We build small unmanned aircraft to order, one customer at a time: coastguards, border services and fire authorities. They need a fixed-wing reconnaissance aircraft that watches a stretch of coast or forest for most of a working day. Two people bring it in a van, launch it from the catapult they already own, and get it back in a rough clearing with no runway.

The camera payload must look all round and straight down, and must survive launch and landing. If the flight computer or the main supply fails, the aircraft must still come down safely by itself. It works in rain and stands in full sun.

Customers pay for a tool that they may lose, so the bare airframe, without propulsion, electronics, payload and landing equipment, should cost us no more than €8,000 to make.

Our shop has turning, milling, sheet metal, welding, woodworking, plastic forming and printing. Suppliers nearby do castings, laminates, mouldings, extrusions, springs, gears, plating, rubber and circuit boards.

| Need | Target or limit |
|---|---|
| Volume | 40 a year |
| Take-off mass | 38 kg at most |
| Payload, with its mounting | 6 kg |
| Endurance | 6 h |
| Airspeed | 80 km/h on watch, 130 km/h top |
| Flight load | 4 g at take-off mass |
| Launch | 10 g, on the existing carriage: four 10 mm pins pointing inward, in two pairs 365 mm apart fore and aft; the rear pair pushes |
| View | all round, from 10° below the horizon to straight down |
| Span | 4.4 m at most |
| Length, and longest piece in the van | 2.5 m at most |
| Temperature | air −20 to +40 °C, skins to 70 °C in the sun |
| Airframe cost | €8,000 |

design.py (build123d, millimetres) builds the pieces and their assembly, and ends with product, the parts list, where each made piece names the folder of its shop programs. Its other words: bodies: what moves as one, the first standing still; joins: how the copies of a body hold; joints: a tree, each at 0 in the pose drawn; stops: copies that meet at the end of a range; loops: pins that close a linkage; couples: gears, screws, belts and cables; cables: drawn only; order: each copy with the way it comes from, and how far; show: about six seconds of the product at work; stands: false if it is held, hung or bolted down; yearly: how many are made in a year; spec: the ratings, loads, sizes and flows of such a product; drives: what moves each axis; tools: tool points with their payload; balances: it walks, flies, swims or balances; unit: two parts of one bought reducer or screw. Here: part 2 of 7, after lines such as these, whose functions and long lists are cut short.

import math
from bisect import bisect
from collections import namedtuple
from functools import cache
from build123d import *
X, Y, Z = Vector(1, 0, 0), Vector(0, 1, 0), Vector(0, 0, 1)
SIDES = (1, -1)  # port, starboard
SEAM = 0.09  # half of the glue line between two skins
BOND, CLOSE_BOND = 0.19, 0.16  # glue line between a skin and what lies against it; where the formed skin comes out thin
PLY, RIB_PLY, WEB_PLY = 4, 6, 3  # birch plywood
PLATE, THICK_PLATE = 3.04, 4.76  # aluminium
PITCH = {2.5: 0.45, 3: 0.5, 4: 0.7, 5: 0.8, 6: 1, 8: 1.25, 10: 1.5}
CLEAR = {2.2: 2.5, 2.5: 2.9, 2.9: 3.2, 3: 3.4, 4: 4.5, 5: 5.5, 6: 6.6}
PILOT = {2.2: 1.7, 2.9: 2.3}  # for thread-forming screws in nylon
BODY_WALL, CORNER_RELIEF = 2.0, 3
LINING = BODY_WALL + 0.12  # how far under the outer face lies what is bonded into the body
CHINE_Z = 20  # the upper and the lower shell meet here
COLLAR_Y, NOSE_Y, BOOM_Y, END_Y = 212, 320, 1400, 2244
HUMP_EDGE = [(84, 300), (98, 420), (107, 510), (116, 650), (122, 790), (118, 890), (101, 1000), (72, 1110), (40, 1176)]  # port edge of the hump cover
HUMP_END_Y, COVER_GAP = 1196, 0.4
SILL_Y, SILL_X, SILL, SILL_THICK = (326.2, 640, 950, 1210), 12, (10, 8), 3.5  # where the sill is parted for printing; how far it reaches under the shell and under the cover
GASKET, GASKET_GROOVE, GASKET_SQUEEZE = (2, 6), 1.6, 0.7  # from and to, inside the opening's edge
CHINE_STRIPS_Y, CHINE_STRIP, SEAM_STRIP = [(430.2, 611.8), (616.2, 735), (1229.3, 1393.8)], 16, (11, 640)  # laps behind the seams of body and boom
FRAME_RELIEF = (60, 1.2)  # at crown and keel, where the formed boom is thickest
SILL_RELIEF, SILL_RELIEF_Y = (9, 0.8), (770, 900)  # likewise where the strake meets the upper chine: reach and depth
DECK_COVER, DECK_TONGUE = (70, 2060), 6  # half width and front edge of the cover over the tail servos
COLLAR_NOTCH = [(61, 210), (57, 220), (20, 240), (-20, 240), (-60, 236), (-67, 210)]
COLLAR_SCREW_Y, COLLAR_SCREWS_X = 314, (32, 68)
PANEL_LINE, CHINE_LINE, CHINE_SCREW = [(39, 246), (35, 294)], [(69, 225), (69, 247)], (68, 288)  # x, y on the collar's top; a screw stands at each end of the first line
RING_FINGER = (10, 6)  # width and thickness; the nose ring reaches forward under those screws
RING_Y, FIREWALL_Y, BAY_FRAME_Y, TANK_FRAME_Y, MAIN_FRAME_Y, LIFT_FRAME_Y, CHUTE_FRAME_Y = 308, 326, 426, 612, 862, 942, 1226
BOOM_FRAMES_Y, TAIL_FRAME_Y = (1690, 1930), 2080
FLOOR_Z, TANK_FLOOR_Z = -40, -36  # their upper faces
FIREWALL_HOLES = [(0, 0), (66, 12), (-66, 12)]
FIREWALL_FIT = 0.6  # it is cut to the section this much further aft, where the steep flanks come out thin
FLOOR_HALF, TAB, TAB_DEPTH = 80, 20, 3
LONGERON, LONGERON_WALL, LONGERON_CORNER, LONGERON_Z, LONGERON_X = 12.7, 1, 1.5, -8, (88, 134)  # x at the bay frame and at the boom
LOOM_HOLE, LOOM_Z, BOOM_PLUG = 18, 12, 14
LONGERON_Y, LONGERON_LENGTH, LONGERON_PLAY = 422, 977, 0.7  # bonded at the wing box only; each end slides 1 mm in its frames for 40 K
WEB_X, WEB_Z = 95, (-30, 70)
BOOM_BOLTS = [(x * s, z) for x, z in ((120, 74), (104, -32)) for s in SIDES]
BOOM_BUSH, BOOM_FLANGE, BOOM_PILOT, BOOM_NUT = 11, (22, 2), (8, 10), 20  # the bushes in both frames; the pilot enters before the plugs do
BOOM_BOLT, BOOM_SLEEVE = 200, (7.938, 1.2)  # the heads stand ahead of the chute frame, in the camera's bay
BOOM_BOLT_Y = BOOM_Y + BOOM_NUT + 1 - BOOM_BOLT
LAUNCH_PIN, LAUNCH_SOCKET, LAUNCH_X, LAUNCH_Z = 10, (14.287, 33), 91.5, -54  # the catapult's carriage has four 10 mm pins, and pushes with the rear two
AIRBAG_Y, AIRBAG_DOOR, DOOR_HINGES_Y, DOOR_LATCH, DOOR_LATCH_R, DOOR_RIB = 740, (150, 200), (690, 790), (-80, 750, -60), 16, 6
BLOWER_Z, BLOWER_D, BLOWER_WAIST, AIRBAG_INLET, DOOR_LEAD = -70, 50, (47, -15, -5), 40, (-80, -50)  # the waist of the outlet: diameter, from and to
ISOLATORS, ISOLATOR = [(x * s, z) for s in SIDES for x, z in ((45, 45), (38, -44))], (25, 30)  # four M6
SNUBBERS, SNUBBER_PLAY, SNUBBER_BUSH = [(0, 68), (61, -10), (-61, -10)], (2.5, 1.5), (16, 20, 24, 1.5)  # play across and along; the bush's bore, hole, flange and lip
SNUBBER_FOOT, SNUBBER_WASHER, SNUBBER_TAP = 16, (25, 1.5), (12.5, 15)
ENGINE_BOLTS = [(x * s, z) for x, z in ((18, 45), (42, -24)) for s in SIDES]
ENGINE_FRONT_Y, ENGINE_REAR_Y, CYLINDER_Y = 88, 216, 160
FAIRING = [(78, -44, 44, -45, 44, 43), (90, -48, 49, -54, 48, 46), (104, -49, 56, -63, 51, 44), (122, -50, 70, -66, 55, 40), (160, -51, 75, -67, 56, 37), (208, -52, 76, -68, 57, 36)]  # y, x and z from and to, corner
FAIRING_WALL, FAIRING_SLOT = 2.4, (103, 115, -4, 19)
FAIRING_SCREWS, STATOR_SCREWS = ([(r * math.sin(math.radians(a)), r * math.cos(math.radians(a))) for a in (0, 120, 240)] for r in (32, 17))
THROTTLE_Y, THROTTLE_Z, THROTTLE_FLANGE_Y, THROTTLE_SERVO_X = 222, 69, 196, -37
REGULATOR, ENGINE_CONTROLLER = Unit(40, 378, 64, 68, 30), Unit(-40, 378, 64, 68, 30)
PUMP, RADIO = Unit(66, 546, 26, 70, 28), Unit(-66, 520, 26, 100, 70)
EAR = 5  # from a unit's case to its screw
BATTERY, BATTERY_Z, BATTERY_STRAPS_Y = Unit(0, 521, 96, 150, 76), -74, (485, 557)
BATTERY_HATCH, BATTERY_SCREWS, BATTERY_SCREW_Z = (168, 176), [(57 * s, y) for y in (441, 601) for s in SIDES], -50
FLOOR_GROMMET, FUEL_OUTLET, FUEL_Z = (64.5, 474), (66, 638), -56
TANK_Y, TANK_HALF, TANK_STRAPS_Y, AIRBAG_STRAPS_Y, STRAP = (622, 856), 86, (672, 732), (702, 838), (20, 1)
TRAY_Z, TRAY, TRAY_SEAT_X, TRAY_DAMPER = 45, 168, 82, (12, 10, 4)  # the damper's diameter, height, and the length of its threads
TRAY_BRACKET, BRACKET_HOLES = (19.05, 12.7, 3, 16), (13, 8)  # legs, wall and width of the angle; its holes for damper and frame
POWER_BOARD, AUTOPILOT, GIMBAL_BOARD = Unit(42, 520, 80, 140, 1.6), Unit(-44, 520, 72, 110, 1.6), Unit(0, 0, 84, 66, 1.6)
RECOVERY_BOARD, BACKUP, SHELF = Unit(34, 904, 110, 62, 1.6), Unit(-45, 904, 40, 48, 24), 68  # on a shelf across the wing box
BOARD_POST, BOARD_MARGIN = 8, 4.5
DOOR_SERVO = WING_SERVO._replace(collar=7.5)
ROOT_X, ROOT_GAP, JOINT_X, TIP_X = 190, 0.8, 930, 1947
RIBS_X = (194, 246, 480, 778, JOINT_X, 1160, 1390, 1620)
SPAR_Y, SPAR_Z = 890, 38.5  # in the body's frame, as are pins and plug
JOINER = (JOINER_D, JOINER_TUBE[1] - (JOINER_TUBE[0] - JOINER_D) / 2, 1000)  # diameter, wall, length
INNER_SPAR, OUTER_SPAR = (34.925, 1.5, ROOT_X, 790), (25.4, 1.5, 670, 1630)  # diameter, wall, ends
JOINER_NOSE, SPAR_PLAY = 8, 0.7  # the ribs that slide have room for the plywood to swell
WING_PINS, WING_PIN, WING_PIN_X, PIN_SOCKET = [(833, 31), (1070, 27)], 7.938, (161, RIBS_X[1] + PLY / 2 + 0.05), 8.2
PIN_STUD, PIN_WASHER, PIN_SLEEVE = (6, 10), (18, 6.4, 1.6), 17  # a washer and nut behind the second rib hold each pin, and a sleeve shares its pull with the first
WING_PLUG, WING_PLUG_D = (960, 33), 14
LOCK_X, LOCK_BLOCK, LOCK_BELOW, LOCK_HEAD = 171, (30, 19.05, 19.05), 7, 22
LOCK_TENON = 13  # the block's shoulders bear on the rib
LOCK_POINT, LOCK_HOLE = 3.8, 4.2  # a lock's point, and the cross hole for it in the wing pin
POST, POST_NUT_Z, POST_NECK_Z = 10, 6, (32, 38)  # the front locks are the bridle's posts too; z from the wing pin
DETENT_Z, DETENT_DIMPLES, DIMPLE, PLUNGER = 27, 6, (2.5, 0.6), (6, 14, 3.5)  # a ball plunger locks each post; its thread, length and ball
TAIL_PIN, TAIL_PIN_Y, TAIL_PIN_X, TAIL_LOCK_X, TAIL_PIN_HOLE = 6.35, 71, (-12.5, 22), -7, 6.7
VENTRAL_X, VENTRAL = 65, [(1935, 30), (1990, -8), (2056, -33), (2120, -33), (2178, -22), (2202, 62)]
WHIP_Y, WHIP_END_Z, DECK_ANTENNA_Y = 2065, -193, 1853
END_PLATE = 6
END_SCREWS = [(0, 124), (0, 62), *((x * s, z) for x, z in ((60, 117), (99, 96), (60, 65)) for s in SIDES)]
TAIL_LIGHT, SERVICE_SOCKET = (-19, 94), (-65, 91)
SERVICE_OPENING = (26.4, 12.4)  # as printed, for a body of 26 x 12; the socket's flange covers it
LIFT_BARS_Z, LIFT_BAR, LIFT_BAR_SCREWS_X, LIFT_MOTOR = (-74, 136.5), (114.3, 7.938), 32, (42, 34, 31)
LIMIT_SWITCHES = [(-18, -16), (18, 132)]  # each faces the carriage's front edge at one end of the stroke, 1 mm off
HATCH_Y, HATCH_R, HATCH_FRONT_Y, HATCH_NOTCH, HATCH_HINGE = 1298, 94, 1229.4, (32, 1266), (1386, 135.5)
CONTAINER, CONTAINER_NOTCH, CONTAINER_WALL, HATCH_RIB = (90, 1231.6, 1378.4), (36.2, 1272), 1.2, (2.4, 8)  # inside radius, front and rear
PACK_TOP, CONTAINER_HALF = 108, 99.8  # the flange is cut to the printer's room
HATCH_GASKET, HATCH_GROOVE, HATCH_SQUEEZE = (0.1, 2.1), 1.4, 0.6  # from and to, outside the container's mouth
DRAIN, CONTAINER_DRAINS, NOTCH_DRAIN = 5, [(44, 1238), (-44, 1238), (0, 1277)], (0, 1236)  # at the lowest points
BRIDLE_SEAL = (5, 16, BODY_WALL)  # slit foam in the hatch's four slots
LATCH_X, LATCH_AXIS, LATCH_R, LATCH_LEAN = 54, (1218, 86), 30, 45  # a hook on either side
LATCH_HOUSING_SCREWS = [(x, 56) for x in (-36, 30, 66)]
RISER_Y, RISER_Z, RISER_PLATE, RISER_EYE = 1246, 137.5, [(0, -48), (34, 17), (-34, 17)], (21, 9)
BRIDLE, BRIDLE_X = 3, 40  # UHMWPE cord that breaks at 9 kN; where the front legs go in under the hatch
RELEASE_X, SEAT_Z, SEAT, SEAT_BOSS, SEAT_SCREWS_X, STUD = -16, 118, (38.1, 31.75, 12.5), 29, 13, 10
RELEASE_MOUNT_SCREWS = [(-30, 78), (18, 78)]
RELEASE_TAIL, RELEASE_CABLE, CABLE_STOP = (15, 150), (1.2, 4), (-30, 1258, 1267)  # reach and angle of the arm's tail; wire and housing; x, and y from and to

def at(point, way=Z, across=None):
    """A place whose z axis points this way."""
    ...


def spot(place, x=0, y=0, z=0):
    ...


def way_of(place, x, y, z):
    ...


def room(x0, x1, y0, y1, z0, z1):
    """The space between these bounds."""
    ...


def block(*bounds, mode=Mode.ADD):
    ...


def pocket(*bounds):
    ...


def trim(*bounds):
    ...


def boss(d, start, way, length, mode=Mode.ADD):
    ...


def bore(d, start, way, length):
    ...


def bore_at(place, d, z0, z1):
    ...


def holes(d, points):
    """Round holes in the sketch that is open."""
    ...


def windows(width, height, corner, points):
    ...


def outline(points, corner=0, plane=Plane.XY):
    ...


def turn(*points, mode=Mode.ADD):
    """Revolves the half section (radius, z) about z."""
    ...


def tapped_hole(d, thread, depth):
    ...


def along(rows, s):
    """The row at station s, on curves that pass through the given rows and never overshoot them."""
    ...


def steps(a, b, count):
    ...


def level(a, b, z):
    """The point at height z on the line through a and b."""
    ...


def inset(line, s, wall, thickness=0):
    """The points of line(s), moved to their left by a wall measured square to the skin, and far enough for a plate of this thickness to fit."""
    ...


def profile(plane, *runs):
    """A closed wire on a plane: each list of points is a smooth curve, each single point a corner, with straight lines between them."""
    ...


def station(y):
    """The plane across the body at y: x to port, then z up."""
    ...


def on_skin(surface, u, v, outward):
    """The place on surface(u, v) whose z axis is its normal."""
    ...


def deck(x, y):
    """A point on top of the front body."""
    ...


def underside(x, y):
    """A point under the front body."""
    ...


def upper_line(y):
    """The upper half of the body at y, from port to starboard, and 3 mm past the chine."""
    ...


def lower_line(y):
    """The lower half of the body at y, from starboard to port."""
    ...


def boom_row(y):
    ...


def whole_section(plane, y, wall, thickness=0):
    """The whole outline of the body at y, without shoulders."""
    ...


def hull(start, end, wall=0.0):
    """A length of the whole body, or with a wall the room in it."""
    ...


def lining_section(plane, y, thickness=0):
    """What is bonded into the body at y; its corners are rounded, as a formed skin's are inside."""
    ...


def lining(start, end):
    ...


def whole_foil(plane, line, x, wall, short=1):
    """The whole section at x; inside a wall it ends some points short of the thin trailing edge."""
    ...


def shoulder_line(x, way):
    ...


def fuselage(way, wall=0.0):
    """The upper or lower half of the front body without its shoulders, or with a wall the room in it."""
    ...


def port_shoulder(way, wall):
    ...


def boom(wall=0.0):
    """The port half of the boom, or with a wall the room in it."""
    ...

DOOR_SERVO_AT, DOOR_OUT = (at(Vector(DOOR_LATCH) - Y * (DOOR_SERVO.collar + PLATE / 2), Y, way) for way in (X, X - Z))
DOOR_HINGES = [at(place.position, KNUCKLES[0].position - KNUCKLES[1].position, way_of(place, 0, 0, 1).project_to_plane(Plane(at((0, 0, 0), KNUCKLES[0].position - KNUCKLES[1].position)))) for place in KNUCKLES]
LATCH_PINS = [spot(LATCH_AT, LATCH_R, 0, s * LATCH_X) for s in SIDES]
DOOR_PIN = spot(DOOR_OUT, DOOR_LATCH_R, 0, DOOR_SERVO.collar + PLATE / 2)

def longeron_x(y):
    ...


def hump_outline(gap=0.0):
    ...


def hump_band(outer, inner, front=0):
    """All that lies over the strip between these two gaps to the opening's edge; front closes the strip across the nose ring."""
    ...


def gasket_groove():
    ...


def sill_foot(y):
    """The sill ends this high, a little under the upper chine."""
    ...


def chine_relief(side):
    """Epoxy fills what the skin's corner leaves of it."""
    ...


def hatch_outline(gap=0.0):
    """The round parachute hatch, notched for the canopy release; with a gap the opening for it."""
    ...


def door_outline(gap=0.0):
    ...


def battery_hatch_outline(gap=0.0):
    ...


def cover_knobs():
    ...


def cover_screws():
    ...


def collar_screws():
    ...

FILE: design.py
def make_collar(way):
    """The upper (way 1) or lower half; they meet on the chine, and come off with the engine in place."""
    with BuildPart() as p:
        add(hull(COLLAR_Y, NOSE_Y - 0.2))
        add(hull(COLLAR_Y - 2, NOSE_Y + 2, BODY_WALL), mode=Mode.SUBTRACT)
        trim(-200, 200, 0, BOOM_Y, CHINE_Z + way * 0.1, way * 200)
        if way < 0:  # a lip steadies the upper half
            with BuildPart(mode=Mode.PRIVATE) as lip:
                add(hull(COLLAR_Y + 2, RING_Y - 2, BODY_WALL + 0.3).intersect(room(-200, 200, 0, BOOM_Y, CHINE_Z - 2, CHINE_Z + 4)))
                add(hull(COLLAR_Y + 2, RING_Y - 2, 1).intersect(room(-200, 200, 0, BOOM_Y, CHINE_Z - 6, CHINE_Z - 1)))
                add(hull(COLLAR_Y, RING_Y, BODY_WALL + 1.8), mode=Mode.SUBTRACT)
            add(lip.part)
        extrude(Pos(Z=48) * outline(COLLAR_NOTCH), 70, dir=Z, mode=Mode.SUBTRACT)
        pocket(-80, -50, COLLAR_Y, THROTTLE_Y + 12, 38, 70)  # for the throttle servo
        for start, end in ([deck(s * x, y) for x, y in line] for line in (PANEL_LINE, CHINE_LINE) for s in SIDES):  # the lines of the top panel
            bore(1.2, start, end - start, (end - start).length)
        for place in collar_screws():
            bore_at(place, CLEAR[2.2], -4, 2)
            bore_at(place, 4.6, -0.3, 2)
    return p.part


def make_nose_ring():
    (width, thickness), front = RING_FINGER, PANEL_LINE[0][1] - 10
    with BuildPart() as p:
        add(lining(RING_Y, FIREWALL_Y))
        with BuildPart():
            with BuildSketch(Plane.XY.offset(50)):
                for (x, y), root in zip((PANEL_LINE[0], CHINE_SCREW), COLLAR_SCREWS_X):
                    for s in SIDES:
                        SlotCenterPoint((s * (x + root) / 2, (y + COLLAR_SCREW_Y) / 2), (s * x, y), width)
            extrude(amount=70)
            add(hull(front, COLLAR_SCREW_Y, LINING), mode=Mode.INTERSECT)
            add(hull(front - 1, COLLAR_SCREW_Y + 1, BODY_WALL + thickness), mode=Mode.SUBTRACT)
        extrude(Face(whole_section(station(RING_Y - 1), RING_Y, 9)), 30, dir=Y, mode=Mode.SUBTRACT)
        add(gasket_groove(), mode=Mode.SUBTRACT)
        for x, z in ISOLATORS:
            bore(ISOLATOR[0] + 2, (x, RING_Y, z), Y, 20)
        for place in collar_screws():
            bore_at(place, PILOT[2.2], -12, 0)
    return p.part


def make_cover_sill(k, side):
    """One length of the ledge that is bonded under the edge of the hump's opening, with the gasket's groove and bosses for inserts."""
    start, end = SILL_Y[k], SILL_Y[k + 1] - 0.2
    fixings = [(place, d, deep) for places, d, deep in ((cover_knobs(), 4, 6), (cover_screws(), 3, 4)) for place in places if start < place.position.Y < end and side * (place.position.X - SILL_X) > 0]
    with BuildPart() as p:
        add(hump_band(-SILL[0], SILL[1]))
        for place, _, _ in fixings:
            x, y, _ = place.position
            block(*((x, x + side * 30, y - 7, y + 7) if x else (-7, 7, y, y + 12)), 40, 200)
        extrude(outline([(y, sill_foot(y)) for y in steps(start, end, 4)] + [(end, 200), (start, 200)], plane=Plane.YZ.offset(SILL_X + side * SEAM)), 200, dir=side * X, mode=Mode.INTERSECT)
        add(fuselage(1, LINING + SILL_THICK), mode=Mode.SUBTRACT)
        for place, d, deep in fixings:
            boss(3 * d + 2, spot(place, z=1), way_of(place, 0, 0, -1), deep + 6)
        add(fuselage(1, LINING), mode=Mode.INTERSECT)
        add(gasket_groove(), mode=Mode.SUBTRACT)
        if start < SILL_RELIEF_Y[0] < end:
            add(chine_relief(side), mode=Mode.SUBTRACT)
        for place, d, deep in fixings:
            bore_at(place, d + 1, -deep - 3, 0)
            bore_at(place, d + 0.4, -16, 0)
    return p.part


def make_cover_gasket():
    with BuildPart() as p:
        for gap, mode in zip(GASKET, (Mode.ADD, Mode.SUBTRACT)):
            edge = hump_outline(gap).intersect(room(-200, 200, NOSE_Y - 1 + gap, BOOM_Y, -1, 1)).edges().sort_by(SortBy.LENGTH)[-1]
            points = edge.positions(steps(0, 1, 97))
            arcs = [Edge.make_three_point_arc(*points[k:k + 3]) for k in range(0, len(points) - 1, 2)]
            extrude(Pos(Z=40) * Face(Wire([*arcs, Edge.make_line(points[-1], points[0])])), 150, dir=Z, mode=mode)
        add(fuselage(1, BODY_WALL - GASKET_SQUEEZE), mode=Mode.INTERSECT)
        add(fuselage(1, LINING + GASKET_GROOVE), mode=Mode.SUBTRACT)
    return p.part


def make_chine_strip(start, end):
    """Both shells are bonded onto it, so that their edges meet true and the seam is a lap."""
    half = CHINE_STRIP / 2
    def section(y):
        a, b = (inset(line, y, BODY_WALL + CLOSE_BOND) for line in (upper_line, lower_line))
        top, foot, x = level(*a[:2], CHINE_Z + min(half, a[1][1] - CHINE_Z)), level(*b[-2:], CHINE_Z - min(half, CHINE_Z - b[-2][1])), min(level(*a[:2], CHINE_Z)[0], level(*b[-2:], CHINE_Z)[0])
        return profile(station(y), top, (x, CHINE_Z), foot, (foot[0] - 1.5, foot[1]), (top[0] - 1.5, top[1]))
    with BuildPart() as p:
        add(Solid.make_loft([section(y) for y in steps(start, end, 14)]))
    return p.part


def make_seam_strip():
    """Laps behind the boom's seam at crown and keel."""
    with BuildPart() as p:
        Box(*SEAM_STRIP, WEB_PLY, align=(Align.CENTER, Align.MIN, Align.MIN))
    return p.part


def make_deck_cover():
    """Its tongue goes under the skin, and the end plate's top screw holds its lug."""
    half, front = DECK_COVER
    with BuildPart() as p:
        add(hull(front + COVER_GAP, END_Y))
        add(hull(front - 1, END_Y + 1, BODY_WALL), mode=Mode.SUBTRACT)
        add(hull(front - DECK_TONGUE, front + 1, LINING) - hull(front - DECK_TONGUE - 1, front + 2, LINING + 2))
        add(hull(front + COVER_GAP, front + 8, 1) - hull(front, front + 9, LINING + 2))
        trim(COVER_GAP - half, half - COVER_GAP, 0, END_Y, 112, 200)
        x, z = END_SCREWS[0]
        block(x - 6, x + 6, END_Y - 12, END_Y, z - 3.5, z + 6)
        bore(PILOT[2.2], (x, END_Y, z), -Y, 10)
    return p.part


def make_battery_hatch():
    """The battery is strapped to its two bridges, and comes down with it; the open gap round it drains the bay."""
    reach, half = BATTERY_HATCH[1] / 2 + 5, BATTERY.width / 2
    with BuildPart() as p:
        for y in BATTERY_STRAPS_Y:
            block(-half, half, y - 13, y + 13, -110, BATTERY_Z)
            pocket(-half, half, y - 11, y + 11, -110, BATTERY_Z - PLATE)
        for s in SIDES:  # chocks
            end = BATTERY.y + s * (BATTERY.length / 2 + 0.15)
            block(-half - 9, half + 9, end, end + s * 2.5, -110, BATTERY_Z + 16)
        for x, y in BATTERY_SCREWS:
            boss(12, (x, y, -110), Z, 110 + FLOOR_Z - PLATE)
        add(hull(BATTERY.y - reach, BATTERY.y + reach, BODY_WALL / 2), mode=Mode.INTERSECT)
        add(hull(BATTERY.y - reach, BATTERY.y + reach) - hull(BATTERY.y - reach - 2, BATTERY.y + reach + 2, BODY_WALL))
        extrude(Pos(Z=FLOOR_Z) * battery_hatch_outline(), 80, dir=-Z, mode=Mode.INTERSECT)
        for x, y in BATTERY_SCREWS:
            bore(CLEAR[4], (x, y, FLOOR_Z), -Z, 80)
            bore(8, (x, y, BATTERY_SCREW_Z), -Z, 80)
    return p.part


def catch(pin, way, root):
    """Two cheeks that hold a latch pin lying along way; they reach to the height root."""
    with BuildPart() as p:
        with BuildSketch(Plane(origin=pin, z_dir=way, x_dir=Z * (root - pin.Z))):
            Circle(4)
            Rectangle(abs(root - pin.Z), 8, align=(Align.MIN, Align.CENTER))
            holes(4.05, [(0, 0)])
        extrude(amount=6.5, both=True)
        add(at(pin, way, Z * (root - pin.Z)) * room(-5, 13, -5, 5, -2.5, 2.5), mode=Mode.SUBTRACT)
    return p.part


def bridle_slots():
    """Where the front legs, and the two strands of the rear leg, go in under the hatch."""
    middles = [(s * x, edge + BRIDLE_SEAL[1] / 2 + 0.1) for x, edge in ((BRIDLE_X, HATCH_FRONT_Y), (RISER_EYE[0], HATCH_NOTCH[1])) for s in SIDES]
    return [at(place.position, up, Y.cross(up)) for x, y in middles for place in [on_skin(deck, x, y, Z)] for up in [way_of(place, 0, 0, 1)]]


def make_hatch():
    """The pilot chute throws it open, and the air lays it back on the boom."""
    (y, z), (rib, deep) = HATCH_HINGE, HATCH_RIB
    with BuildPart() as p:
        for s in SIDES:  # ribs from the catches to the hinge
            block(s * LATCH_X - rib / 2, s * LATCH_X + rib / 2, LATCH_PINS[0].Y, y - 20, 100, 140)
        for half, front in ((84, HATCH_Y - 14), (LATCH_X + rib / 2, y - 22)):
            block(-half, half, front, front + rib, 100, 140)
        block(-12.7, 12.7, y - 21, y - 8, z - 8, 140)
        add(hull(HATCH_FRONT_Y - 10, BOOM_Y - 1, BODY_WALL + deep), mode=Mode.SUBTRACT)
        add([catch(pin, X, 140) for pin in LATCH_PINS])
        add(hull(HATCH_FRONT_Y - 9, BOOM_Y - 1.5, BODY_WALL / 2), mode=Mode.INTERSECT)
        add(hull(HATCH_FRONT_Y - 8, BOOM_Y - 2) - hull(HATCH_FRONT_Y - 10, BOOM_Y - 1, BODY_WALL))
        extrude(Pos(Z=100) * hatch_outline(), 50, dir=Z, mode=Mode.INTERSECT)
        for s in SIDES:
            pocket(s * 12.7, s * 19.3, y - 5, y + 5, 120, 140)
        width, length, _ = BRIDLE_SEAL
        add([place * room(-width / 2, width / 2, -length / 2 - 2, length / 2, -4, 2) for place in bridle_slots()], mode=Mode.SUBTRACT)
        boss(6, (-12.7, y, z), X, 25.4)  # knuckle
        block(-12.7, 12.7, y - 9, y - 1, z - 4, z - 1)
        bore(2.3, (-20, y, z), X, 40)
    return p.part


def container_outline(grow=0.0):
    (r, front, rear), (half, notch) = CONTAINER, CONTAINER_NOTCH
    with BuildSketch() as s:
        with Locations((0, HATCH_Y)):
            Circle(r + grow)
        add(outline([(-120, front - grow), (120, front - grow), (120, rear + grow), (-120, rear + grow)]), mode=Mode.INTERSECT)
        windows(2 * (half - grow), 100, 0, [(0, notch - grow - 50)])
        fillet(s.vertices(), 5)
    return s.sketch


def make_container():
    """4 litres, smooth from keel to hatch, so that the pack finds nothing to catch on. The closed hatch lies on its flange and on a gasket in its mouth."""
    front, rear = CHUTE_FRAME_Y + PLATE + BOND, BOOM_Y - RIB_PLY - BOND
    with BuildPart() as p:
        boss(2 * HATCH_R + 18, (0, HATCH_Y, 95), Z, 50)
        trim(-CONTAINER_HALF, CONTAINER_HALF, 0, BOOM_Y, 0, 200)
        add(hull(front - 2, rear + 2, LINING + 3), mode=Mode.SUBTRACT)
        extrude(Pos(Z=-110) * container_outline(CONTAINER_WALL), 250, dir=Z)
        add(hull(front, rear, LINING), mode=Mode.INTERSECT)
        add(extrude(Pos(Z=-110) * container_outline(), 260, dir=Z, mode=Mode.PRIVATE) & (hull(front - 1, rear + 1, LINING + CONTAINER_WALL) + room(-100, 100, front, rear, 0, 160)), mode=Mode.SUBTRACT)
        pocket(-22, 22, 0, RISER_Y + 16, 100, 140)  # for the release seat
        pocket(-30.5, 30.5, HATCH_HINGE[0] - 5.3, BOOM_Y, 100, 140)  # for the hinge
        for s in SIDES:
            pocket(s * LATCH_X - 2.5, s * LATCH_X + 2.5, 0, CONTAINER[1] + 1, LATCH_AXIS[1] - 4, LATCH_AXIS[1] + LATCH_R + 8)
        add(extrude(Pos(Z=100) * container_outline(HATCH_GASKET[1] + 0.3), 50, dir=Z, mode=Mode.PRIVATE) - hull(front - 3, rear + 3, LINING + HATCH_GROOVE), mode=Mode.SUBTRACT)
        bore(RELEASE_CABLE[1] + 2, (CABLE_STOP[0], CABLE_STOP[2], RELEASE_WIRE_Z), Y, 10)
        for x, y in CONTAINER_DRAINS:
            bore(DRAIN, underside(x, y), Z, 6)
    return p.part


def make_hatch_gasket():
    ends = CHUTE_FRAME_Y, BOOM_Y - RIB_PLY + 3
    with BuildPart() as p:
        extrude(Pos(Z=100) * container_outline(HATCH_GASKET[1]), 50, dir=Z)
        extrude(Pos(Z=100) * container_outline(HATCH_GASKET[0]), 50, dir=Z, mode=Mode.SUBTRACT)
        add(hull(*ends, BODY_WALL - HATCH_SQUEEZE), mode=Mode.INTERSECT)
        add(hull(*ends, LINING + HATCH_GROOVE), mode=Mode.SUBTRACT)
    return p.part


def make_bridle_seal():
    """It closes round the cord, which slips out of the slit as the hatch opens."""
    width, length, thickness = BRIDLE_SEAL
    with BuildPart() as p:
        block(-width / 2, width / 2, -length / 2, length / 2, -thickness, 0)
        pocket(-0.1, 0.1, -length / 2, length / 2 - 3, -thickness, 0)
    return p.part


def make_hatch_hinge():
    """Bonded to the skin and to the joint frame, which takes the blow when the hatch is thrown back."""
    y, z = HATCH_HINGE
    with BuildPart() as p:
        add(hull(y - 5, BOOM_Y - RIB_PLY - 0.15, LINING))
        trim(-30, 30, 0, BOOM_Y, z - 22, z)
        for s in SIDES:
            boss(6, (s * 13, y, z), s * X, 6)
            block(s * 13, s * 19, y - 3, y + 3, z - 8, z)
        bore(2.05, (-20, y, z), X, 40)
    return p.part


def make_airbag_door():
    """Hinged along its port edge; unlatched, it falls open under the bag."""
    reach, half = AIRBAG_DOOR[1] / 2 + 5, AIRBAG_DOOR[0] / 2 - 10
    with BuildPart() as p:
        for y in DOOR_HINGES_Y:  # ribs from the hinges to the catch
            block(-half, half, y - 1.2, y + 1.2, -120, -60)
        block(-half - 2.4, -half, AIRBAG_Y - 78, AIRBAG_Y + 78, -120, -60)
        add(hull(AIRBAG_Y - reach, AIRBAG_Y + reach, BODY_WALL + DOOR_RIB), mode=Mode.SUBTRACT)
        add(catch(DOOR_PIN, Y, -120))
        add(hull(AIRBAG_Y - reach, AIRBAG_Y + reach, BODY_WALL / 2), mode=Mode.INTERSECT)
        add(hull(AIRBAG_Y - reach, AIRBAG_Y + reach) - hull(AIRBAG_Y - reach - 2, AIRBAG_Y + reach + 2, BODY_WALL))
        extrude(Pos(Z=-60) * door_outline(), 60, dir=-Z, mode=Mode.INTERSECT)
        for place in DOOR_HINGES:
            add([place * room(-8, 0, -9, 5, s * 8.7, s * 15.3) for s in SIDES], mode=Mode.SUBTRACT)
            add(place * room(-4.3, 0, -7, -0.5, -8.7, 8.7))
            boss(6, spot(place, z=-8.7), way_of(place, 0, 0, 1), 17.4)
            bore_at(place, 2.3, -20, 20)
    return p.part


def make_door_frame():
    """Bonded round the airbag's opening: the door's ledge, its hinge lugs and the seat of its latch servo."""
    servo, reach, (x, y, z) = DOOR_SERVO, AIRBAG_DOOR[1] / 2 + 12, DOOR_SERVO_AT.position
    with BuildPart() as p:
        extrude(Pos(Z=-60) * door_outline(8), 60, dir=-Z)
        add(hull(AIRBAG_Y - reach - 2, AIRBAG_Y + reach + 2, LINING + 3), mode=Mode.SUBTRACT)
        block(x - 36, x + 4, y - 8, y, -120, z + 12)
        add(hull(AIRBAG_Y - reach, AIRBAG_Y + reach, LINING), mode=Mode.INTERSECT)
        extrude(Pos(Z=-75) * door_outline(-4), 60, dir=-Z, mode=Mode.SUBTRACT)
        add(extrude(Pos(Z=-75) * door_outline(COVER_GAP), 60, dir=-Z, mode=Mode.PRIVATE) & room(50, 100, 0, BOOM_Y, -150, 0), mode=Mode.SUBTRACT)
        pocket(-AIRBAG_DOOR[0] / 2 - 1, 0, DOOR_PIN.Y - 8, DOOR_PIN.Y + 8, -120, -60)
        block(x, x + 16, y - 8, y, z - 12, z + 12)
        pocket(x + servo.shaft - servo.length - 0.3, x + servo.shaft + 0.3, y - 9, y + 1, z - servo.width / 2 - 0.3, z + servo.width / 2 + 0.3)
        for u, _ in servo_holes(servo):
            bore(PILOT[2.2], (x + u, y, z), -Y, 8)
        for place in DOOR_HINGES:
            for s in SIDES:
                add([place * room(-8, 0, -3, 0.6, s * 9, s * 15), place * room(-8, -5.8, -3, 7, s * 9, s * 15)])
                boss(6, spot(place, z=s * 9), way_of(place, 0, 0, s), 6)
            bore_at(place, 2.05, -20, 20)
    return p.part


def make_end_frame():
    """Its two arms are the deck cover's ledges."""
    half, start = DECK_COVER[0], TAIL_FRAME_Y + PLY + 5
    with BuildPart() as p:
        add(hull(start, END_Y - 11, LINING) - hull(start - 1, END_Y, LINING + 2.5))
        trim(-half - 7, half + 7, 0, END_Y, 100, 200)
        pocket(5 - half, half - 5, 0, END_Y, 100, 200)
        add(lining(END_Y - 12, END_Y))
        with BuildSketch(station(END_Y + 1)):
            with Locations((0, 91)):
                RectangleRounded(166, 40, 16)
        extrude(amount=14, mode=Mode.SUBTRACT)
        x, z = END_SCREWS[0]
        pocket(x - 6.3, x + 6.3, END_Y - 13, END_Y, z - 3.8, 200)
        for x, z in END_SCREWS[1:]:
            bore(PILOT[2.2], (x, END_Y, z), -Y, 10)
    return p.part


def make_end_plate():
    front, rear = END_Y + 0.1, END_Y + END_PLATE
    with BuildPart() as p:
        add(Solid.make_loft([whole_section(station(y), END_Y, wall) for y, wall in ((front, 0), (rear - 3, 0.2), (rear, 2))], True))
        for x, z in END_SCREWS:
            bore(CLEAR[2.2], (x, front, z), Y, END_PLATE)
            bore(4.6, (x, rear - 2, z), Y, 2)
        bore(14.1, (TAIL_LIGHT[0], front, TAIL_LIGHT[1]), Y, END_PLATE)
        (x, z), (width, height) = SERVICE_SOCKET, SERVICE_OPENING
        pocket(x - width / 2, x + width / 2, front, rear, z - height / 2, z + height / 2)
    return p.part


def make_ventral_fin():
    """Houses one of the two datalink antennas."""
    with BuildPart() as p:
        extrude(outline(VENTRAL, 10, Plane.YZ.offset(VENTRAL_X)), 4, both=True)
        fillet(p.edges().filter_by(Axis.X, reverse=True), 3)
        add(boom(-BOND), mode=Mode.SUBTRACT)
        pocket(VENTRAL_X - 2.1, VENTRAL_X + 2.1, WHIP_Y - 20, WHIP_Y + 20, -24, 60)
    return p.part


# ---------------------------------------------------------------- frames, floors and load points

def frame_outline(y, thickness):
    return lining_section(Plane.XY, y + thickness / 2, thickness)


def frame_at(y, thickness):
    """The place of a frame whose front face lies at y."""
    return station(y + thickness).location


def runs(y, thickness):
    """Holes for both longerons and, above them, for the looms."""
    x, slant = longeron_x(y + thickness / 2), longeron_x(y + thickness) - longeron_x(y)
    play = 0.12 if y in (MAIN_FRAME_Y, LIFT_FRAME_Y) else LONGERON_PLAY
    windows(LONGERON + slant + play + 0.08, LONGERON + play, 0, [(s * x, LONGERON_Z) for s in SIDES])
    windows(LOOM_HOLE, LOOM_HOLE, 4, [(s * x, LOOM_Z) for s in SIDES])


def scallops(y):
    """Room for the formed skin's upper chines."""
    x, z = inset(upper_line, y, LINING)[1]
    holes(8, [(s * x, z) for s in SIDES])


def sill_notches(y, thickness):
    """Room for the hump cover's sill, which comes down with the upper shell."""
    ledge = along([(v, u) for u, v in HUMP_EDGE], y)[0] - SILL[1] - 2
    core = Face(whole_section(Plane.XY, y + thickness / 2, LINING + SILL_THICK + 0.15, thickness))
    for s in SIDES:
        add(outline([(s * x, z) for x, z in ((ledge, 200), (ledge, sill_foot(y) - 1.5), (200, sill_foot(y) - 1.5), (200, 200))[::s]]) - core, mode=Mode.SUBTRACT)


def boom_relief(y, thickness):
    """Epoxy fills what the skin leaves of it; the notches pass the seam strips."""
    (half, deep), (crown, *_, keel) = FRAME_RELIEF, boom_row(y)
    add((Rectangle(2 * half, 400, mode=Mode.PRIVATE) & frame_outline(y, thickness)) - Face(whole_section(Plane.XY, y + thickness / 2, LINING + deep, thickness)), mode=Mode.SUBTRACT)
    if BOOM_Y < y < TAIL_FRAME_Y:
        windows(SEAM_STRIP[0] + 1, 2 * (LINING + WEB_PLY + deep + 0.5), 0, [(0, crown), (0, keel)])


def tab_slots(x, top, thickness):
    height = thickness + 0.16
    windows(TAB + 0.2, height, 0, [(s * x, top - thickness - 0.08 + height / 2) for s in SIDES])


def web_slots():
    windows(RIB_PLY + 0.16, TAB + 0.2, 0, [(s * WEB_X, z) for s in SIDES for z in (WEB_Z[0] + 14, WEB_Z[1] - 14)])


def bracket_screws():
    return [(s * TRAY_SEAT_X, TRAY_Z - TRAY_DAMPER[1] - BRACKET_HOLES[1]) for s in SIDES]


def make_firewall():
    with BuildPart() as p:
        with BuildSketch():
            add(frame_outline(FIREWALL_Y + FIREWALL_FIT, PLATE))
            sill_notches(FIREWALL_Y, PLATE)
            holes(CLEAR[6], ISOLATORS + SNUBBERS)
            holes(11, ENGINE_BOLTS)  # for the driver
            holes(20, FIREWALL_HOLES)
            tab_slots(20, FLOOR_Z, PLATE)
        extrude(amount=PLATE)
    return p.part


def make_bay_frame():
    with BuildPart() as p:
        with BuildSketch():
            add(frame_outline(BAY_FRAME_Y, PLY))
            runs(BAY_FRAME_Y, PLY)
            sill_notches(BAY_FRAME_Y, PLY)
            windows(140, 124, 30, [(0, 32)])
            holes(CLEAR[3], bracket_screws())
            tab_slots(20, FLOOR_Z, PLATE)
            tab_slots(55, FLOOR_Z, PLATE)
        extrude(amount=PLY)
    return p.part


def make_tank_frame():
    with BuildPart() as p:
        with BuildSketch():
            add(frame_outline(TANK_FRAME_Y, PLY))
            runs(TANK_FRAME_Y, PLY)
            sill_notches(TANK_FRAME_Y, PLY)
            windows(150, 130, 34, [(0, 62)])
            holes(12, [(PUMP.x, FUEL_Z)])
            holes(20, [(-106, 52)])
            holes(CLEAR[3], bracket_screws())
            tab_slots(55, FLOOR_Z, PLATE)
            tab_slots(20, TANK_FLOOR_Z, PLY)
        extrude(amount=PLY)
    return p.part


def make_main_frame():
    with BuildPart() as p:
        with BuildSketch():
            add(frame_outline(MAIN_FRAME_Y, PLY))
            runs(MAIN_FRAME_Y, PLY)
            sill_notches(MAIN_FRAME_Y, PLY)
            windows(140, 130, 34, [(0, 66)])
            holes(BLOWER_D + 0.1, [(0, BLOWER_Z)])
            holes(10, [DOOR_LEAD])
            tab_slots(55, TANK_FLOOR_Z, PLY)
            web_slots()
        extrude(amount=PLY)
    return p.part

def lift_bar_screws():
    return [(s * LIFT_BAR_SCREWS_X, z + way * LIFT_BAR[1] / 2) for z, way in zip(LIFT_BARS_Z, (-1, 1)) for s in SIDES]


def make_lift_frame():
    with BuildPart() as p:
        with BuildSketch():
            add(frame_outline(LIFT_FRAME_Y, PLATE))
            runs(LIFT_FRAME_Y, PLATE)
            sill_notches(LIFT_FRAME_Y, PLATE)
            windows(150, 112, 24, [(0, 50)])
            windows(56, 40, 12, [(s * 62, -54) for s in SIDES])
            holes(CLEAR[4], lift_bar_screws())
            holes(3, LIMIT_SWITCHES)
            web_slots()
        extrude(amount=PLATE)
    return p.part


def servo_holes(servo):
    middle = servo.shaft - servo.length / 2
    return [(middle + u * servo.pitch / 2, v) for u in SIDES for v in servo.rows]


def make_chute_frame():
    with BuildPart() as p:
        with BuildSketch():
            add(frame_outline(CHUTE_FRAME_Y, PLATE))
            runs(CHUTE_FRAME_Y, PLATE)
            scallops(CHUTE_FRAME_Y)
            for x, width in ((-30, 120), (69, 42)):  # the canopy release comes out through the wider one
                windows(width, 108, 20, [(x, -8)])
            windows(5, LATCH_R + 11, 1, [(s * LATCH_X, LATCH_AXIS[1] + LATCH_R / 2 + 2) for s in SIDES])  # the hooks reach through
            holes(3, LATCH_HOUSING_SCREWS)
            holes(CLEAR[2.9], RELEASE_MOUNT_SCREWS)
            holes(BOOM_SLEEVE[0] + 0.6, BOOM_BOLTS)
            holes(CLEAR[5], [(s * SEAT_SCREWS_X, SEAT_Z + SEAT[2] / 2) for s in SIDES])
        extrude(amount=PLATE)
    return p.part


def make_joint_frame():
    """Closes the front body; the boom is bolted to it."""
    y = BOOM_Y - RIB_PLY
    with BuildPart() as p:
        with BuildSketch():
            add(frame_outline(y, RIB_PLY))
            runs(y, RIB_PLY)
            scallops(y)
            windows(170, 110, 34, [(0, 36)])
            holes(BOOM_BUSH + 0.3, BOOM_BOLTS)
        extrude(amount=RIB_PLY)
    return p.part


def make_boom_front_frame():
    with BuildPart() as p:
        with BuildSketch():
            add(frame_outline(BOOM_Y, RIB_PLY))
            boom_relief(BOOM_Y, RIB_PLY)
            windows(170, 110, 34, [(0, 36)])
            windows(LOOM_HOLE, LOOM_HOLE, 4, [(s * longeron_x(BOOM_Y - RIB_PLY / 2), LOOM_Z) for s in SIDES])
            holes(BOOM_BUSH + 0.3, BOOM_BOLTS)
        extrude(amount=RIB_PLY)
    return p.part


def boom_spigot_profile():
    (flange, thick), (pilot, length), body = BOOM_FLANGE, BOOM_PILOT, BOOM_BUSH / 2
    r, bore_r = pilot / 2 - 0.02, 2.65
    return [(bore_r, length), (r - 0.5, length), (r, length - 1), (r, 0), (body, 0), (body, -RIB_PLY), (flange / 2, -RIB_PLY), (flange / 2, -RIB_PLY - thick), (bore_r, -RIB_PLY - thick)]


def make_boom_spigot():
    """Spigots and nuts are bonded into the frames with the boom bolted on. They meet metal to metal, so that the bolts' preload stays out of the plywood."""
    with BuildPart() as p:
        turn(*boom_spigot_profile())
    return p.part


def make_boom_nut():
    (flange, thick), (pilot, length), body = BOOM_FLANGE, BOOM_PILOT, BOOM_BUSH / 2
    r = pilot / 2
    with BuildPart() as p:
        turn((r + 0.4, 0), (body, 0), (body, RIB_PLY), (flange / 2, RIB_PLY), (flange / 2, RIB_PLY + thick), (body, RIB_PLY + thick), (body, BOOM_NUT), (2.5, BOOM_NUT),
             (2.5, length + 2), (r - 0.1, length + 1.5), (r - 0.1, length + 0.8), (r, length + 0.8), (r, 0.4))
    return p.part


BOOM_SLEEVE_SIZES = (*BOOM_SLEEVE, BOOM_Y - RIB_PLY - BOOM_FLANGE[1] - BOOM_BOLT_Y)


def make_boom_frame(y):
    with BuildPart() as p:
        with BuildSketch():
            add(frame_outline(y, PLY))
            boom_relief(y, PLY)
            add(Face(whole_section(Plane.XY, y, 20)), mode=Mode.SUBTRACT)
        extrude(amount=PLY)
    return p.part


def tail_window():
    with BuildSketch() as s:
        with Locations((0, 82)):
            RectangleRounded(124, 52, 20)
    return s.sketch


def make_tail_frame():
    """Ties the two tail blocks together, so that the panels' bending stays out of the skin."""
    with BuildPart() as p:
        with BuildSketch():
            add(frame_outline(TAIL_FRAME_Y, PLY))
            boom_relief(TAIL_FRAME_Y, PLY)
            add(tail_window(), mode=Mode.SUBTRACT)
        extrude(amount=PLY)
    return p.part


def floor_outline(front, rear, front_x, rear_x, half=FLOOR_HALF):
    """A floor between two frames, with two tabs into each."""
    with BuildSketch() as s:
        with Locations((0, (front + rear) / 2)):
            Rectangle(2 * half, rear - front - 2 * BOND)
        with Locations(*[(u * x, y) for x, y in ((front_x, front), (rear_x, rear)) for u in SIDES]):
            Rectangle(TAB, 2 * TAB_DEPTH)
    return s.sketch


def ears(*units):
    return [(u.x, u.y + s * (u.length / 2 + EAR)) for u in units for s in SIDES]


def corners(board):
    return [(board.x + u * (board.width / 2 - BOARD_MARGIN), board.y + v * (board.length / 2 - BOARD_MARGIN)) for u in SIDES for v in SIDES]


def make_nose_floor():
    with BuildPart() as p:
        with BuildSketch():
            add(floor_outline(FIREWALL_Y + PLATE, BAY_FRAME_Y, 20, 20))
            holes(3, ears(REGULATOR, ENGINE_CONTROLLER))
            windows(14, 9, 2, [(x, FIREWALL_Y + PLATE) for x, z in ISOLATORS if z < 0])
        extrude(amount=-PLATE)
    return p.part


def make_bay_floor():
    with BuildPart() as p:
        with BuildSketch():
            add(floor_outline(BAY_FRAME_Y + PLY, TANK_FRAME_Y, 55, 55))
            holes(3, ears(PUMP, RADIO))
            windows(BATTERY.width + 5, BATTERY.length + 6, 3, [(0, BATTERY.y)])
            holes(5.4, BATTERY_SCREWS)
            holes(20, [FLOOR_GROMMET])
        extrude(amount=-PLATE)
    return p.part


def make_tank_floor():
    with BuildPart() as p:
        with BuildSketch():
            add(floor_outline(TANK_FRAME_Y + PLY, MAIN_FRAME_Y, 20, 55, TANK_HALF + 12))
            windows(3, STRAP[0] + 2, 1, [(s * (TANK_HALF + STRAP[1] / 2), y) for s in SIDES for y in TANK_STRAPS_Y + AIRBAG_STRAPS_Y])
            windows(14, 24, 5, [(FUEL_OUTLET[0], FUEL_OUTLET[1] - 5)])
        extrude(amount=-PLY)
    return p.part


def make_shelf():
    with BuildPart() as p:
        with BuildSketch():
            with Locations((0, RECOVERY_BOARD.y)):
                RectangleRounded(2 * WEB_X + RIB_PLY, SHELF, 3)
            holes(3, corners(RECOVERY_BOARD) + ears(BACKUP))
            for x, width in ((RECOVERY_BOARD.x, RECOVERY_BOARD.width - 22), (BACKUP.x, 30), (-78, 20)):
                windows(width, SHELF - 22, 6, [(x, RECOVERY_BOARD.y)])
        extrude(amount=PLATE)
    return p.part


TRAY_FRAMES = [(BAY_FRAME_Y + PLY, 1), (TANK_FRAME_Y, -1)]  # the faces that the brackets stand on, and the way they look
TRAY_SEATS = [(s * TRAY_SEAT_X, y + way * BRACKET_HOLES[0]) for y, way in TRAY_FRAMES for s in SIDES]


def make_tray():
    with BuildPart() as p:
        with BuildSketch():
            with Locations((0, BATTERY.y)):
                RectangleRounded(TRAY, TRAY, TRAY_DAMPER[0] / 2)
            with Locations(*[(0, y) for _, y in TRAY_SEATS[::2]]):
                SlotCenterToCenter(2 * TRAY_SEAT_X, TRAY_DAMPER[0])
            holes(CLEAR[3], TRAY_SEATS)
            holes(3, corners(POWER_BOARD) + corners(AUTOPILOT))
            windows(50, 80, 10, [(b.x, b.y) for b in (POWER_BOARD, AUTOPILOT)])
        extrude(amount=PLATE)
    return p.part


def make_tray_bracket():
    ledge, leg, wall, width = TRAY_BRACKET
    with BuildPart() as p:
        extrude(outline([(0, 0), (ledge, 0), (ledge, wall), (wall, wall), (wall, leg), (0, leg)]), width / 2, both=True)
        bore(3, (BRACKET_HOLES[0], 0, 0), Y, wall)
        bore(3, (0, BRACKET_HOLES[1], 0), X, wall)
    return p.part


def make_wing_box_web():
    front, rear = MAIN_FRAME_Y + PLY, LIFT_FRAME_Y
    with BuildPart() as p:
        with BuildSketch():
            with Locations(((front + rear) / 2, sum(WEB_Z) / 2)):
                Rectangle(rear - front - 2 * BOND, WEB_Z[1] - WEB_Z[0])
            with Locations(*[(y, z) for y in (front, rear) for z in (WEB_Z[0] + 14, WEB_Z[1] - 14)]):
                Rectangle(2 * TAB_DEPTH, TAB)
            holes(INNER_SPAR[0] + 0.15, [(SPAR_Y, SPAR_Z)])
            holes(26, [((front + rear) / 2, -6)])
        extrude(amount=RIB_PLY / 2, both=True)
    return p.part


def make_shoulder_rib():
    (y, z), height = WING_PINS[1], LOCK_BLOCK[2]
    with BuildPart() as p:
        with BuildSketch():
            add(Face(whole_foil(Plane.XY, shoulder_line, ROOT_X, LINING)))
            holes(INNER_SPAR[0] + 0.15, [(SPAR_Y, SPAR_Z)])
            holes(PIN_SOCKET + 1.8, WING_PINS[:1])
            windows(LOCK_TENON + 0.16, height + 0.16, 0, [(y, z + height / 2 - LOCK_BELOW)])  # locates the lock block
            holes(WING_PLUG_D + 0.1, [WING_PLUG])
        extrude(amount=RIB_PLY / 2, both=True)
    return p.part


def make_longeron():
    with BuildPart() as p:
        with BuildSketch():
            RectangleRounded(LONGERON, LONGERON, LONGERON_CORNER)
            RectangleRounded(LONGERON - 2 * LONGERON_WALL, LONGERON - 2 * LONGERON_WALL, LONGERON_CORNER - LONGERON_WALL, mode=Mode.SUBTRACT)
        extrude(amount=LONGERON_LENGTH)
    return p.part


def make_tube(d, wall, length):
    with BuildPart() as p:
        with BuildSketch():
            Circle(d / 2)
            Circle(d / 2 - wall, mode=Mode.SUBTRACT)
        extrude(amount=length)
    return p.part


def make_spar(d, wall, start, end):
    return make_tube(d, wall, end - start)


def make_joiner_nose():
    """Leads the joiner into the sleeve, and a wing's spar onto the joiner."""
    outside, inside = JOINER[0] / 2 - 0.2, JOINER[0] / 2 - JOINER[1] - 0.1
    with BuildPart() as p:
        turn((inside - 2, -10), (inside, -10), (inside, 0), (outside, 0), (inside - 0.5, JOINER_NOSE), (inside - 2, JOINER_NOSE))
    return p.part


def make_launch_shoe(frame, aft, length):
    """Bonded into the lower chine behind a frame, it spreads the catapult's push into the skin."""
    front, rear = (Vector(x + 10.5, y, z - 3) for y in (frame - 2, frame + length + 2) for x, z in [inset(lower_line, y, LINING)[-2]])
    with BuildPart() as p:
        add(lining(frame + BOND, frame + length))
        bore(24, front, rear - front, (rear - front).length)  # a channel for glue along the chine
        trim(LAUNCH_X, 200, frame, frame + length + 1, LAUNCH_Z + 14, -200)
        bore(LAUNCH_SOCKET[0] + 0.1, (LAUNCH_X, frame + aft, LAUNCH_Z), X, LAUNCH_SOCKET[1])
        bore(LAUNCH_PIN + 1.5, (LAUNCH_X, frame + aft, LAUNCH_Z), X, 60)
    return p.part


def make_launch_socket():
    (d, length), r = LAUNCH_SOCKET, LAUNCH_PIN / 2 + 0.1
    with BuildPart() as p:
        turn((r, 0), (d / 2, 0), (d / 2, length), (r + 0.8, length), (r, length - 0.8))
    return p.part


PLUNGER_X = LOCK_X - POST / 2 - 0.3 - PLUNGER[1]


def make_bridle_block():
    """Socket for the front wing pin; it leads the pull on the bridle's post into skin, rib and joiner sleeve."""
    (y, z), inner, outer = WING_PINS[0], LOCK_X - LOCK_HEAD / 2, ROOT_X - RIB_PLY - 0.05
    with BuildPart() as p:
        block(inner - 1, outer, y - 20, SPAR_Y + 23, SPAR_Z - 22.5, 100)
        boss(2 * PLUNGER[0], (PLUNGER_X, y, z + DETENT_Z), X, inner - PLUNGER_X)
        add(port_shoulder(1, LINING), mode=Mode.INTERSECT)
        boss(LOCK_HEAD, (LOCK_X, y, z), Z, POST_NECK_Z[0])
        pocket(0, outer, y + 19, SPAR_Y - 23, SPAR_Z - 14, SPAR_Z + 14)
        bore(INNER_SPAR[0] + 0.3, (0, SPAR_Y, SPAR_Z), X, outer)
        bore(PIN_SOCKET, (0, y, z), X, outer)
        bore(POST + 0.2, (LOCK_X, y, z), Z, 60)
        bore(PLUNGER[0] - PITCH[PLUNGER[0]], (PLUNGER_X, y, z + DETENT_Z), X, LOCK_X - PLUNGER_X)  # tapped after printing
        with BuildSketch(Plane.XY.offset(z + POST_NUT_Z - 0.1)):  # the nut slides in from inboard
            with Locations((LOCK_X, y)):
                RegularPolygon(8.1, 6, major_radius=False)
                Rectangle(20, 16.2, align=(Align.MAX, Align.CENTER))
        extrude(amount=8.6, mode=Mode.SUBTRACT)
    return p.part


POINT_PROFILE = [(0, -3.6), (0.4, -3.6), (LOCK_POINT / 2, -1), (LOCK_POINT / 2, 4)]  # the cone finds the pin's hole and draws the wing home
POST_PROFILE = [*POINT_PROFILE, (POST / 2 - 1, 4), (POST / 2, 5), (POST / 2, POST_NECK_Z[1]), (LOCK_HEAD / 2 - 1, POST_NECK_Z[1]), (LOCK_HEAD / 2, POST_NECK_Z[1] + 1),
                (LOCK_HEAD / 2, 45), (LOCK_HEAD / 2 - 2, 47), (0, 47)]
POST_THREAD = 13


def dimples():
    """On the post's shank, facing out."""
    return [at(way * POST / 2 + DETENT_Z * Z, way) for k in range(DETENT_DIMPLES) for way in [way_of(Rot(0, 0, 360 * k / DETENT_DIMPLES), 1, 0, 0)]]


def make_bridle_post():
    """The front wing lock: its shoulder tightens on the pin, and five turns free it. The plunger's ball clicks into its dimples, and holds it with 0.2 N m whether it is tight or not.
    A leg of the bridle lies on a thimble that turns freely on its neck."""
    d, deep = DIMPLE
    with BuildPart() as p:
        turn(*POST_PROFILE)
        with BuildPart(mode=Mode.PRIVATE) as dimple:
            turn((0, 0), (0, -deep - 0.3 * d), (d / 2, -deep), (d / 2, 0))
        add([place * dimple.part for place in dimples()], mode=Mode.SUBTRACT)
    return p.part


def make_lock_block():
    length, width, height = LOCK_BLOCK
    face = ROOT_X - LOCK_X
    with BuildPart() as p:
        block(face - length, face, -width / 2, width / 2, -LOCK_BELOW, height - LOCK_BELOW)
        for s in SIDES:
            pocket(face - RIB_PLY, face, s * LOCK_TENON / 2, s * width, -height, height)
        bore(PIN_SOCKET, (face, 0, 0), -X, length)
        add(Solid.make_cone(PIN_SOCKET / 2 + 1, PIN_SOCKET / 2, 1, Plane(origin=(face, 0, 0), z_dir=-X)), mode=Mode.SUBTRACT)
        bore(6, (0, 0, -LOCK_BELOW), Z, height)
    return p.part


WING_LOCK_PROFILE = [*POINT_PROFILE, (2.3, 4), (3, 4.7), (3, 14), (2.3, 14), (2.3, 16), (5, 16), (5, 25), (LOCK_HEAD / 2 - 1, 25), (LOCK_HEAD / 2, 26),
                     (LOCK_HEAD / 2, 33), (LOCK_HEAD / 2 - 2, 35), (0, 35)]


def make_wing_lock():
    """A knurled screw whose point passes through a wing pin."""
    with BuildPart() as p:
        turn(*WING_LOCK_PROFILE)
    return p.part


def pin_profile(d, length, groove=0, neck=0):
    """A locating pin: lead-in cone at z = 0, and on the tail's a groove for its lock."""
    r = d / 2
    return [(0, 0), (r - 1.2, 0), (r, 2), *[(r, groove - 2.2), (neck / 2, groove - 2.2), (neck / 2, groove + 2.2), (r, groove + 2.2)] * (neck > 0), (r, length), (0, length)]


WING_PIN_SIZES = (WING_PIN, WING_PIN_X[1] - WING_PIN_X[0])
TAIL_PIN_SIZES = (TAIL_PIN, TAIL_PIN_X[1] - TAIL_PIN_X[0], TAIL_LOCK_X - TAIL_PIN_X[0], 4)


def make_tail_pin():
    with BuildPart() as p:
        turn(*pin_profile(*TAIL_PIN_SIZES))
    return p.part


def pin_stud_profile():
    """From the thread's tip to the shoulder that the washer is drawn against."""
    (d, length), shoulder = PIN_STUD, WING_PIN_SIZES[1]
    return [(d / 2 - 0.7, shoulder + length), (d / 2, shoulder + length - 0.7), (d / 2, shoulder + PIN_WASHER[2]), (d / 2 - 0.7, shoulder + PIN_WASHER[2]), (d / 2 - 0.7, shoulder), (WING_PIN / 2, shoulder)]


def make_wing_pin():
    """It floats in the ribs' holes, and is bonded there while a jig of the shoulder holds it by its cross hole. Its washer takes the wing's pull at launch."""
    stud = pin_stud_profile()
    with BuildPart() as p:
        turn(*pin_profile(*WING_PIN_SIZES)[:-2], *stud[::-1], (0, stud[0][1]))
        bore(LOCK_HOLE, (-WING_PIN, 0, LOCK_X - WING_PIN_X[0]), X, 2 * WING_PIN)
    return p.part


PIN_SLEEVE_X = (RIBS_X[0] + RIB_PLY / 2 + 0.1, RIBS_X[1] - PLY / 2 - 0.1)


def make_pin_sleeve():
    with BuildPart() as p:
        with BuildSketch():
            Circle(PIN_SLEEVE / 2)
            holes(WING_PIN + 0.3, [(0, 0)])
        extrude(amount=PIN_SLEEVE_X[1] - PIN_SLEEVE_X[0])
    return p.part


def make_board(board):
    with BuildPart() as p:
        with BuildSketch():
            RectangleRounded(board.width, board.length, 3)
            holes(3.2, corners(board._replace(x=0, y=0)))
        extrude(amount=board.height)
    return p.part


# ---------------------------------------------------------------- engine mount and fairing

def make_engine_mount():
    hole = SNUBBER_BUSH[1]
    with BuildPart() as p:
        with BuildSketch():
            add(outline([ISOLATORS[k] for k in (0, 2, 3, 1)]))
            offset(amount=ISOLATOR[0] / 2)
            for lug in map(Vector, SNUBBERS):
                SlotCenterPoint(lug * 0.85, lug, hole + 10)
            holes(50, [(0, 0)])
            holes(CLEAR[6], ISOLATORS)
            holes(CLEAR[5], ENGINE_BOLTS)
            holes(hole, SNUBBERS)
            holes(40, [(0, -62)])
        extrude(amount=THICK_PLATE)
    return p.part


SNUBBER_STOPS = (ISOLATOR[1] - SNUBBER_BUSH[3] - SNUBBER_PLAY[1], ISOLATOR[1] + THICK_PLATE + SNUBBER_BUSH[3] + SNUBBER_PLAY[1])  # collar and washer, from the firewall


def snubber_profile():
    (rear, front), neck, collar, foot = SNUBBER_STOPS, SNUBBER_BUSH[0] / 2 - SNUBBER_PLAY[0], SNUBBER_WASHER[0] / 2, SNUBBER_FOOT / 2
    return [(neck - 0.5, front), (neck, front - 0.5), (neck, rear), (collar, rear), (collar, rear - 2), (foot, rear - 4), (foot, 0)]


def make_snubber_post():
    front = SNUBBER_STOPS[1]
    with BuildPart() as p:
        turn((0, front), *snubber_profile(), (0, 0))
        add([end * tapped_hole(6, *SNUBBER_TAP) for end in (Pos(), at((0, 0, front), -Z))], mode=Mode.SUBTRACT)
    return p.part


def fairing_body(wall):
    sections, front, rear = [], FAIRING[0][0] + wall, FAIRING[-1][0] + wall / 10
    for y in (front + (rear - front) * math.sin(angle) ** 2 for angle in steps(0, math.pi / 2, 14)):
        x0, x1, z0, z1, corner = along(FAIRING, y)
        with BuildSketch() as s:
            with Locations(((x0 + x1) / 2, (z0 + z1) / 2)):
                RectangleRounded(x1 - x0 - 2 * wall, z1 - z0 - 2 * wall, corner - wall)
        sections.append(station(y) * s.wire())
    return Solid.make_loft(sections)


def fairing_openings():
    """Where cylinder, silencer and sump come through."""
    rear = FAIRING[-1][0] + 1
    return [room(-60, 37, 125, rear, 20, 80), room(-60, -30, 100, rear, -80, 80), room(-60, 46, 112, rear, -80, -30),
            extrude(outline([(124, -68), (138, -56), (rear, -50), (rear, -80), (124, -80)], plane=Plane.YZ), 90, dir=X)]


def make_crankcase_fairing():
    """Cast in aluminium, since it lies on the crankcase, beside cylinder and silencer."""
    front, openings = FAIRING[0][0], fairing_openings()
    with BuildPart() as p:
        add(fairing_body(0))
        add(fairing_body(FAIRING_WALL), mode=Mode.SUBTRACT)
        for x, z in FAIRING_SCREWS:
            boss(8, (x, front + 1, z), Y, ENGINE_FRONT_Y - front - 1)
            bore(CLEAR[3] + 0.2, (x, ENGINE_FRONT_Y, z), -Y, 12)
        bore(53, (0, 70, 0), Y, 30)
        add(openings, mode=Mode.SUBTRACT)
        pocket(45, 90, *FAIRING_SLOT)  # for cooling air
    return p.part
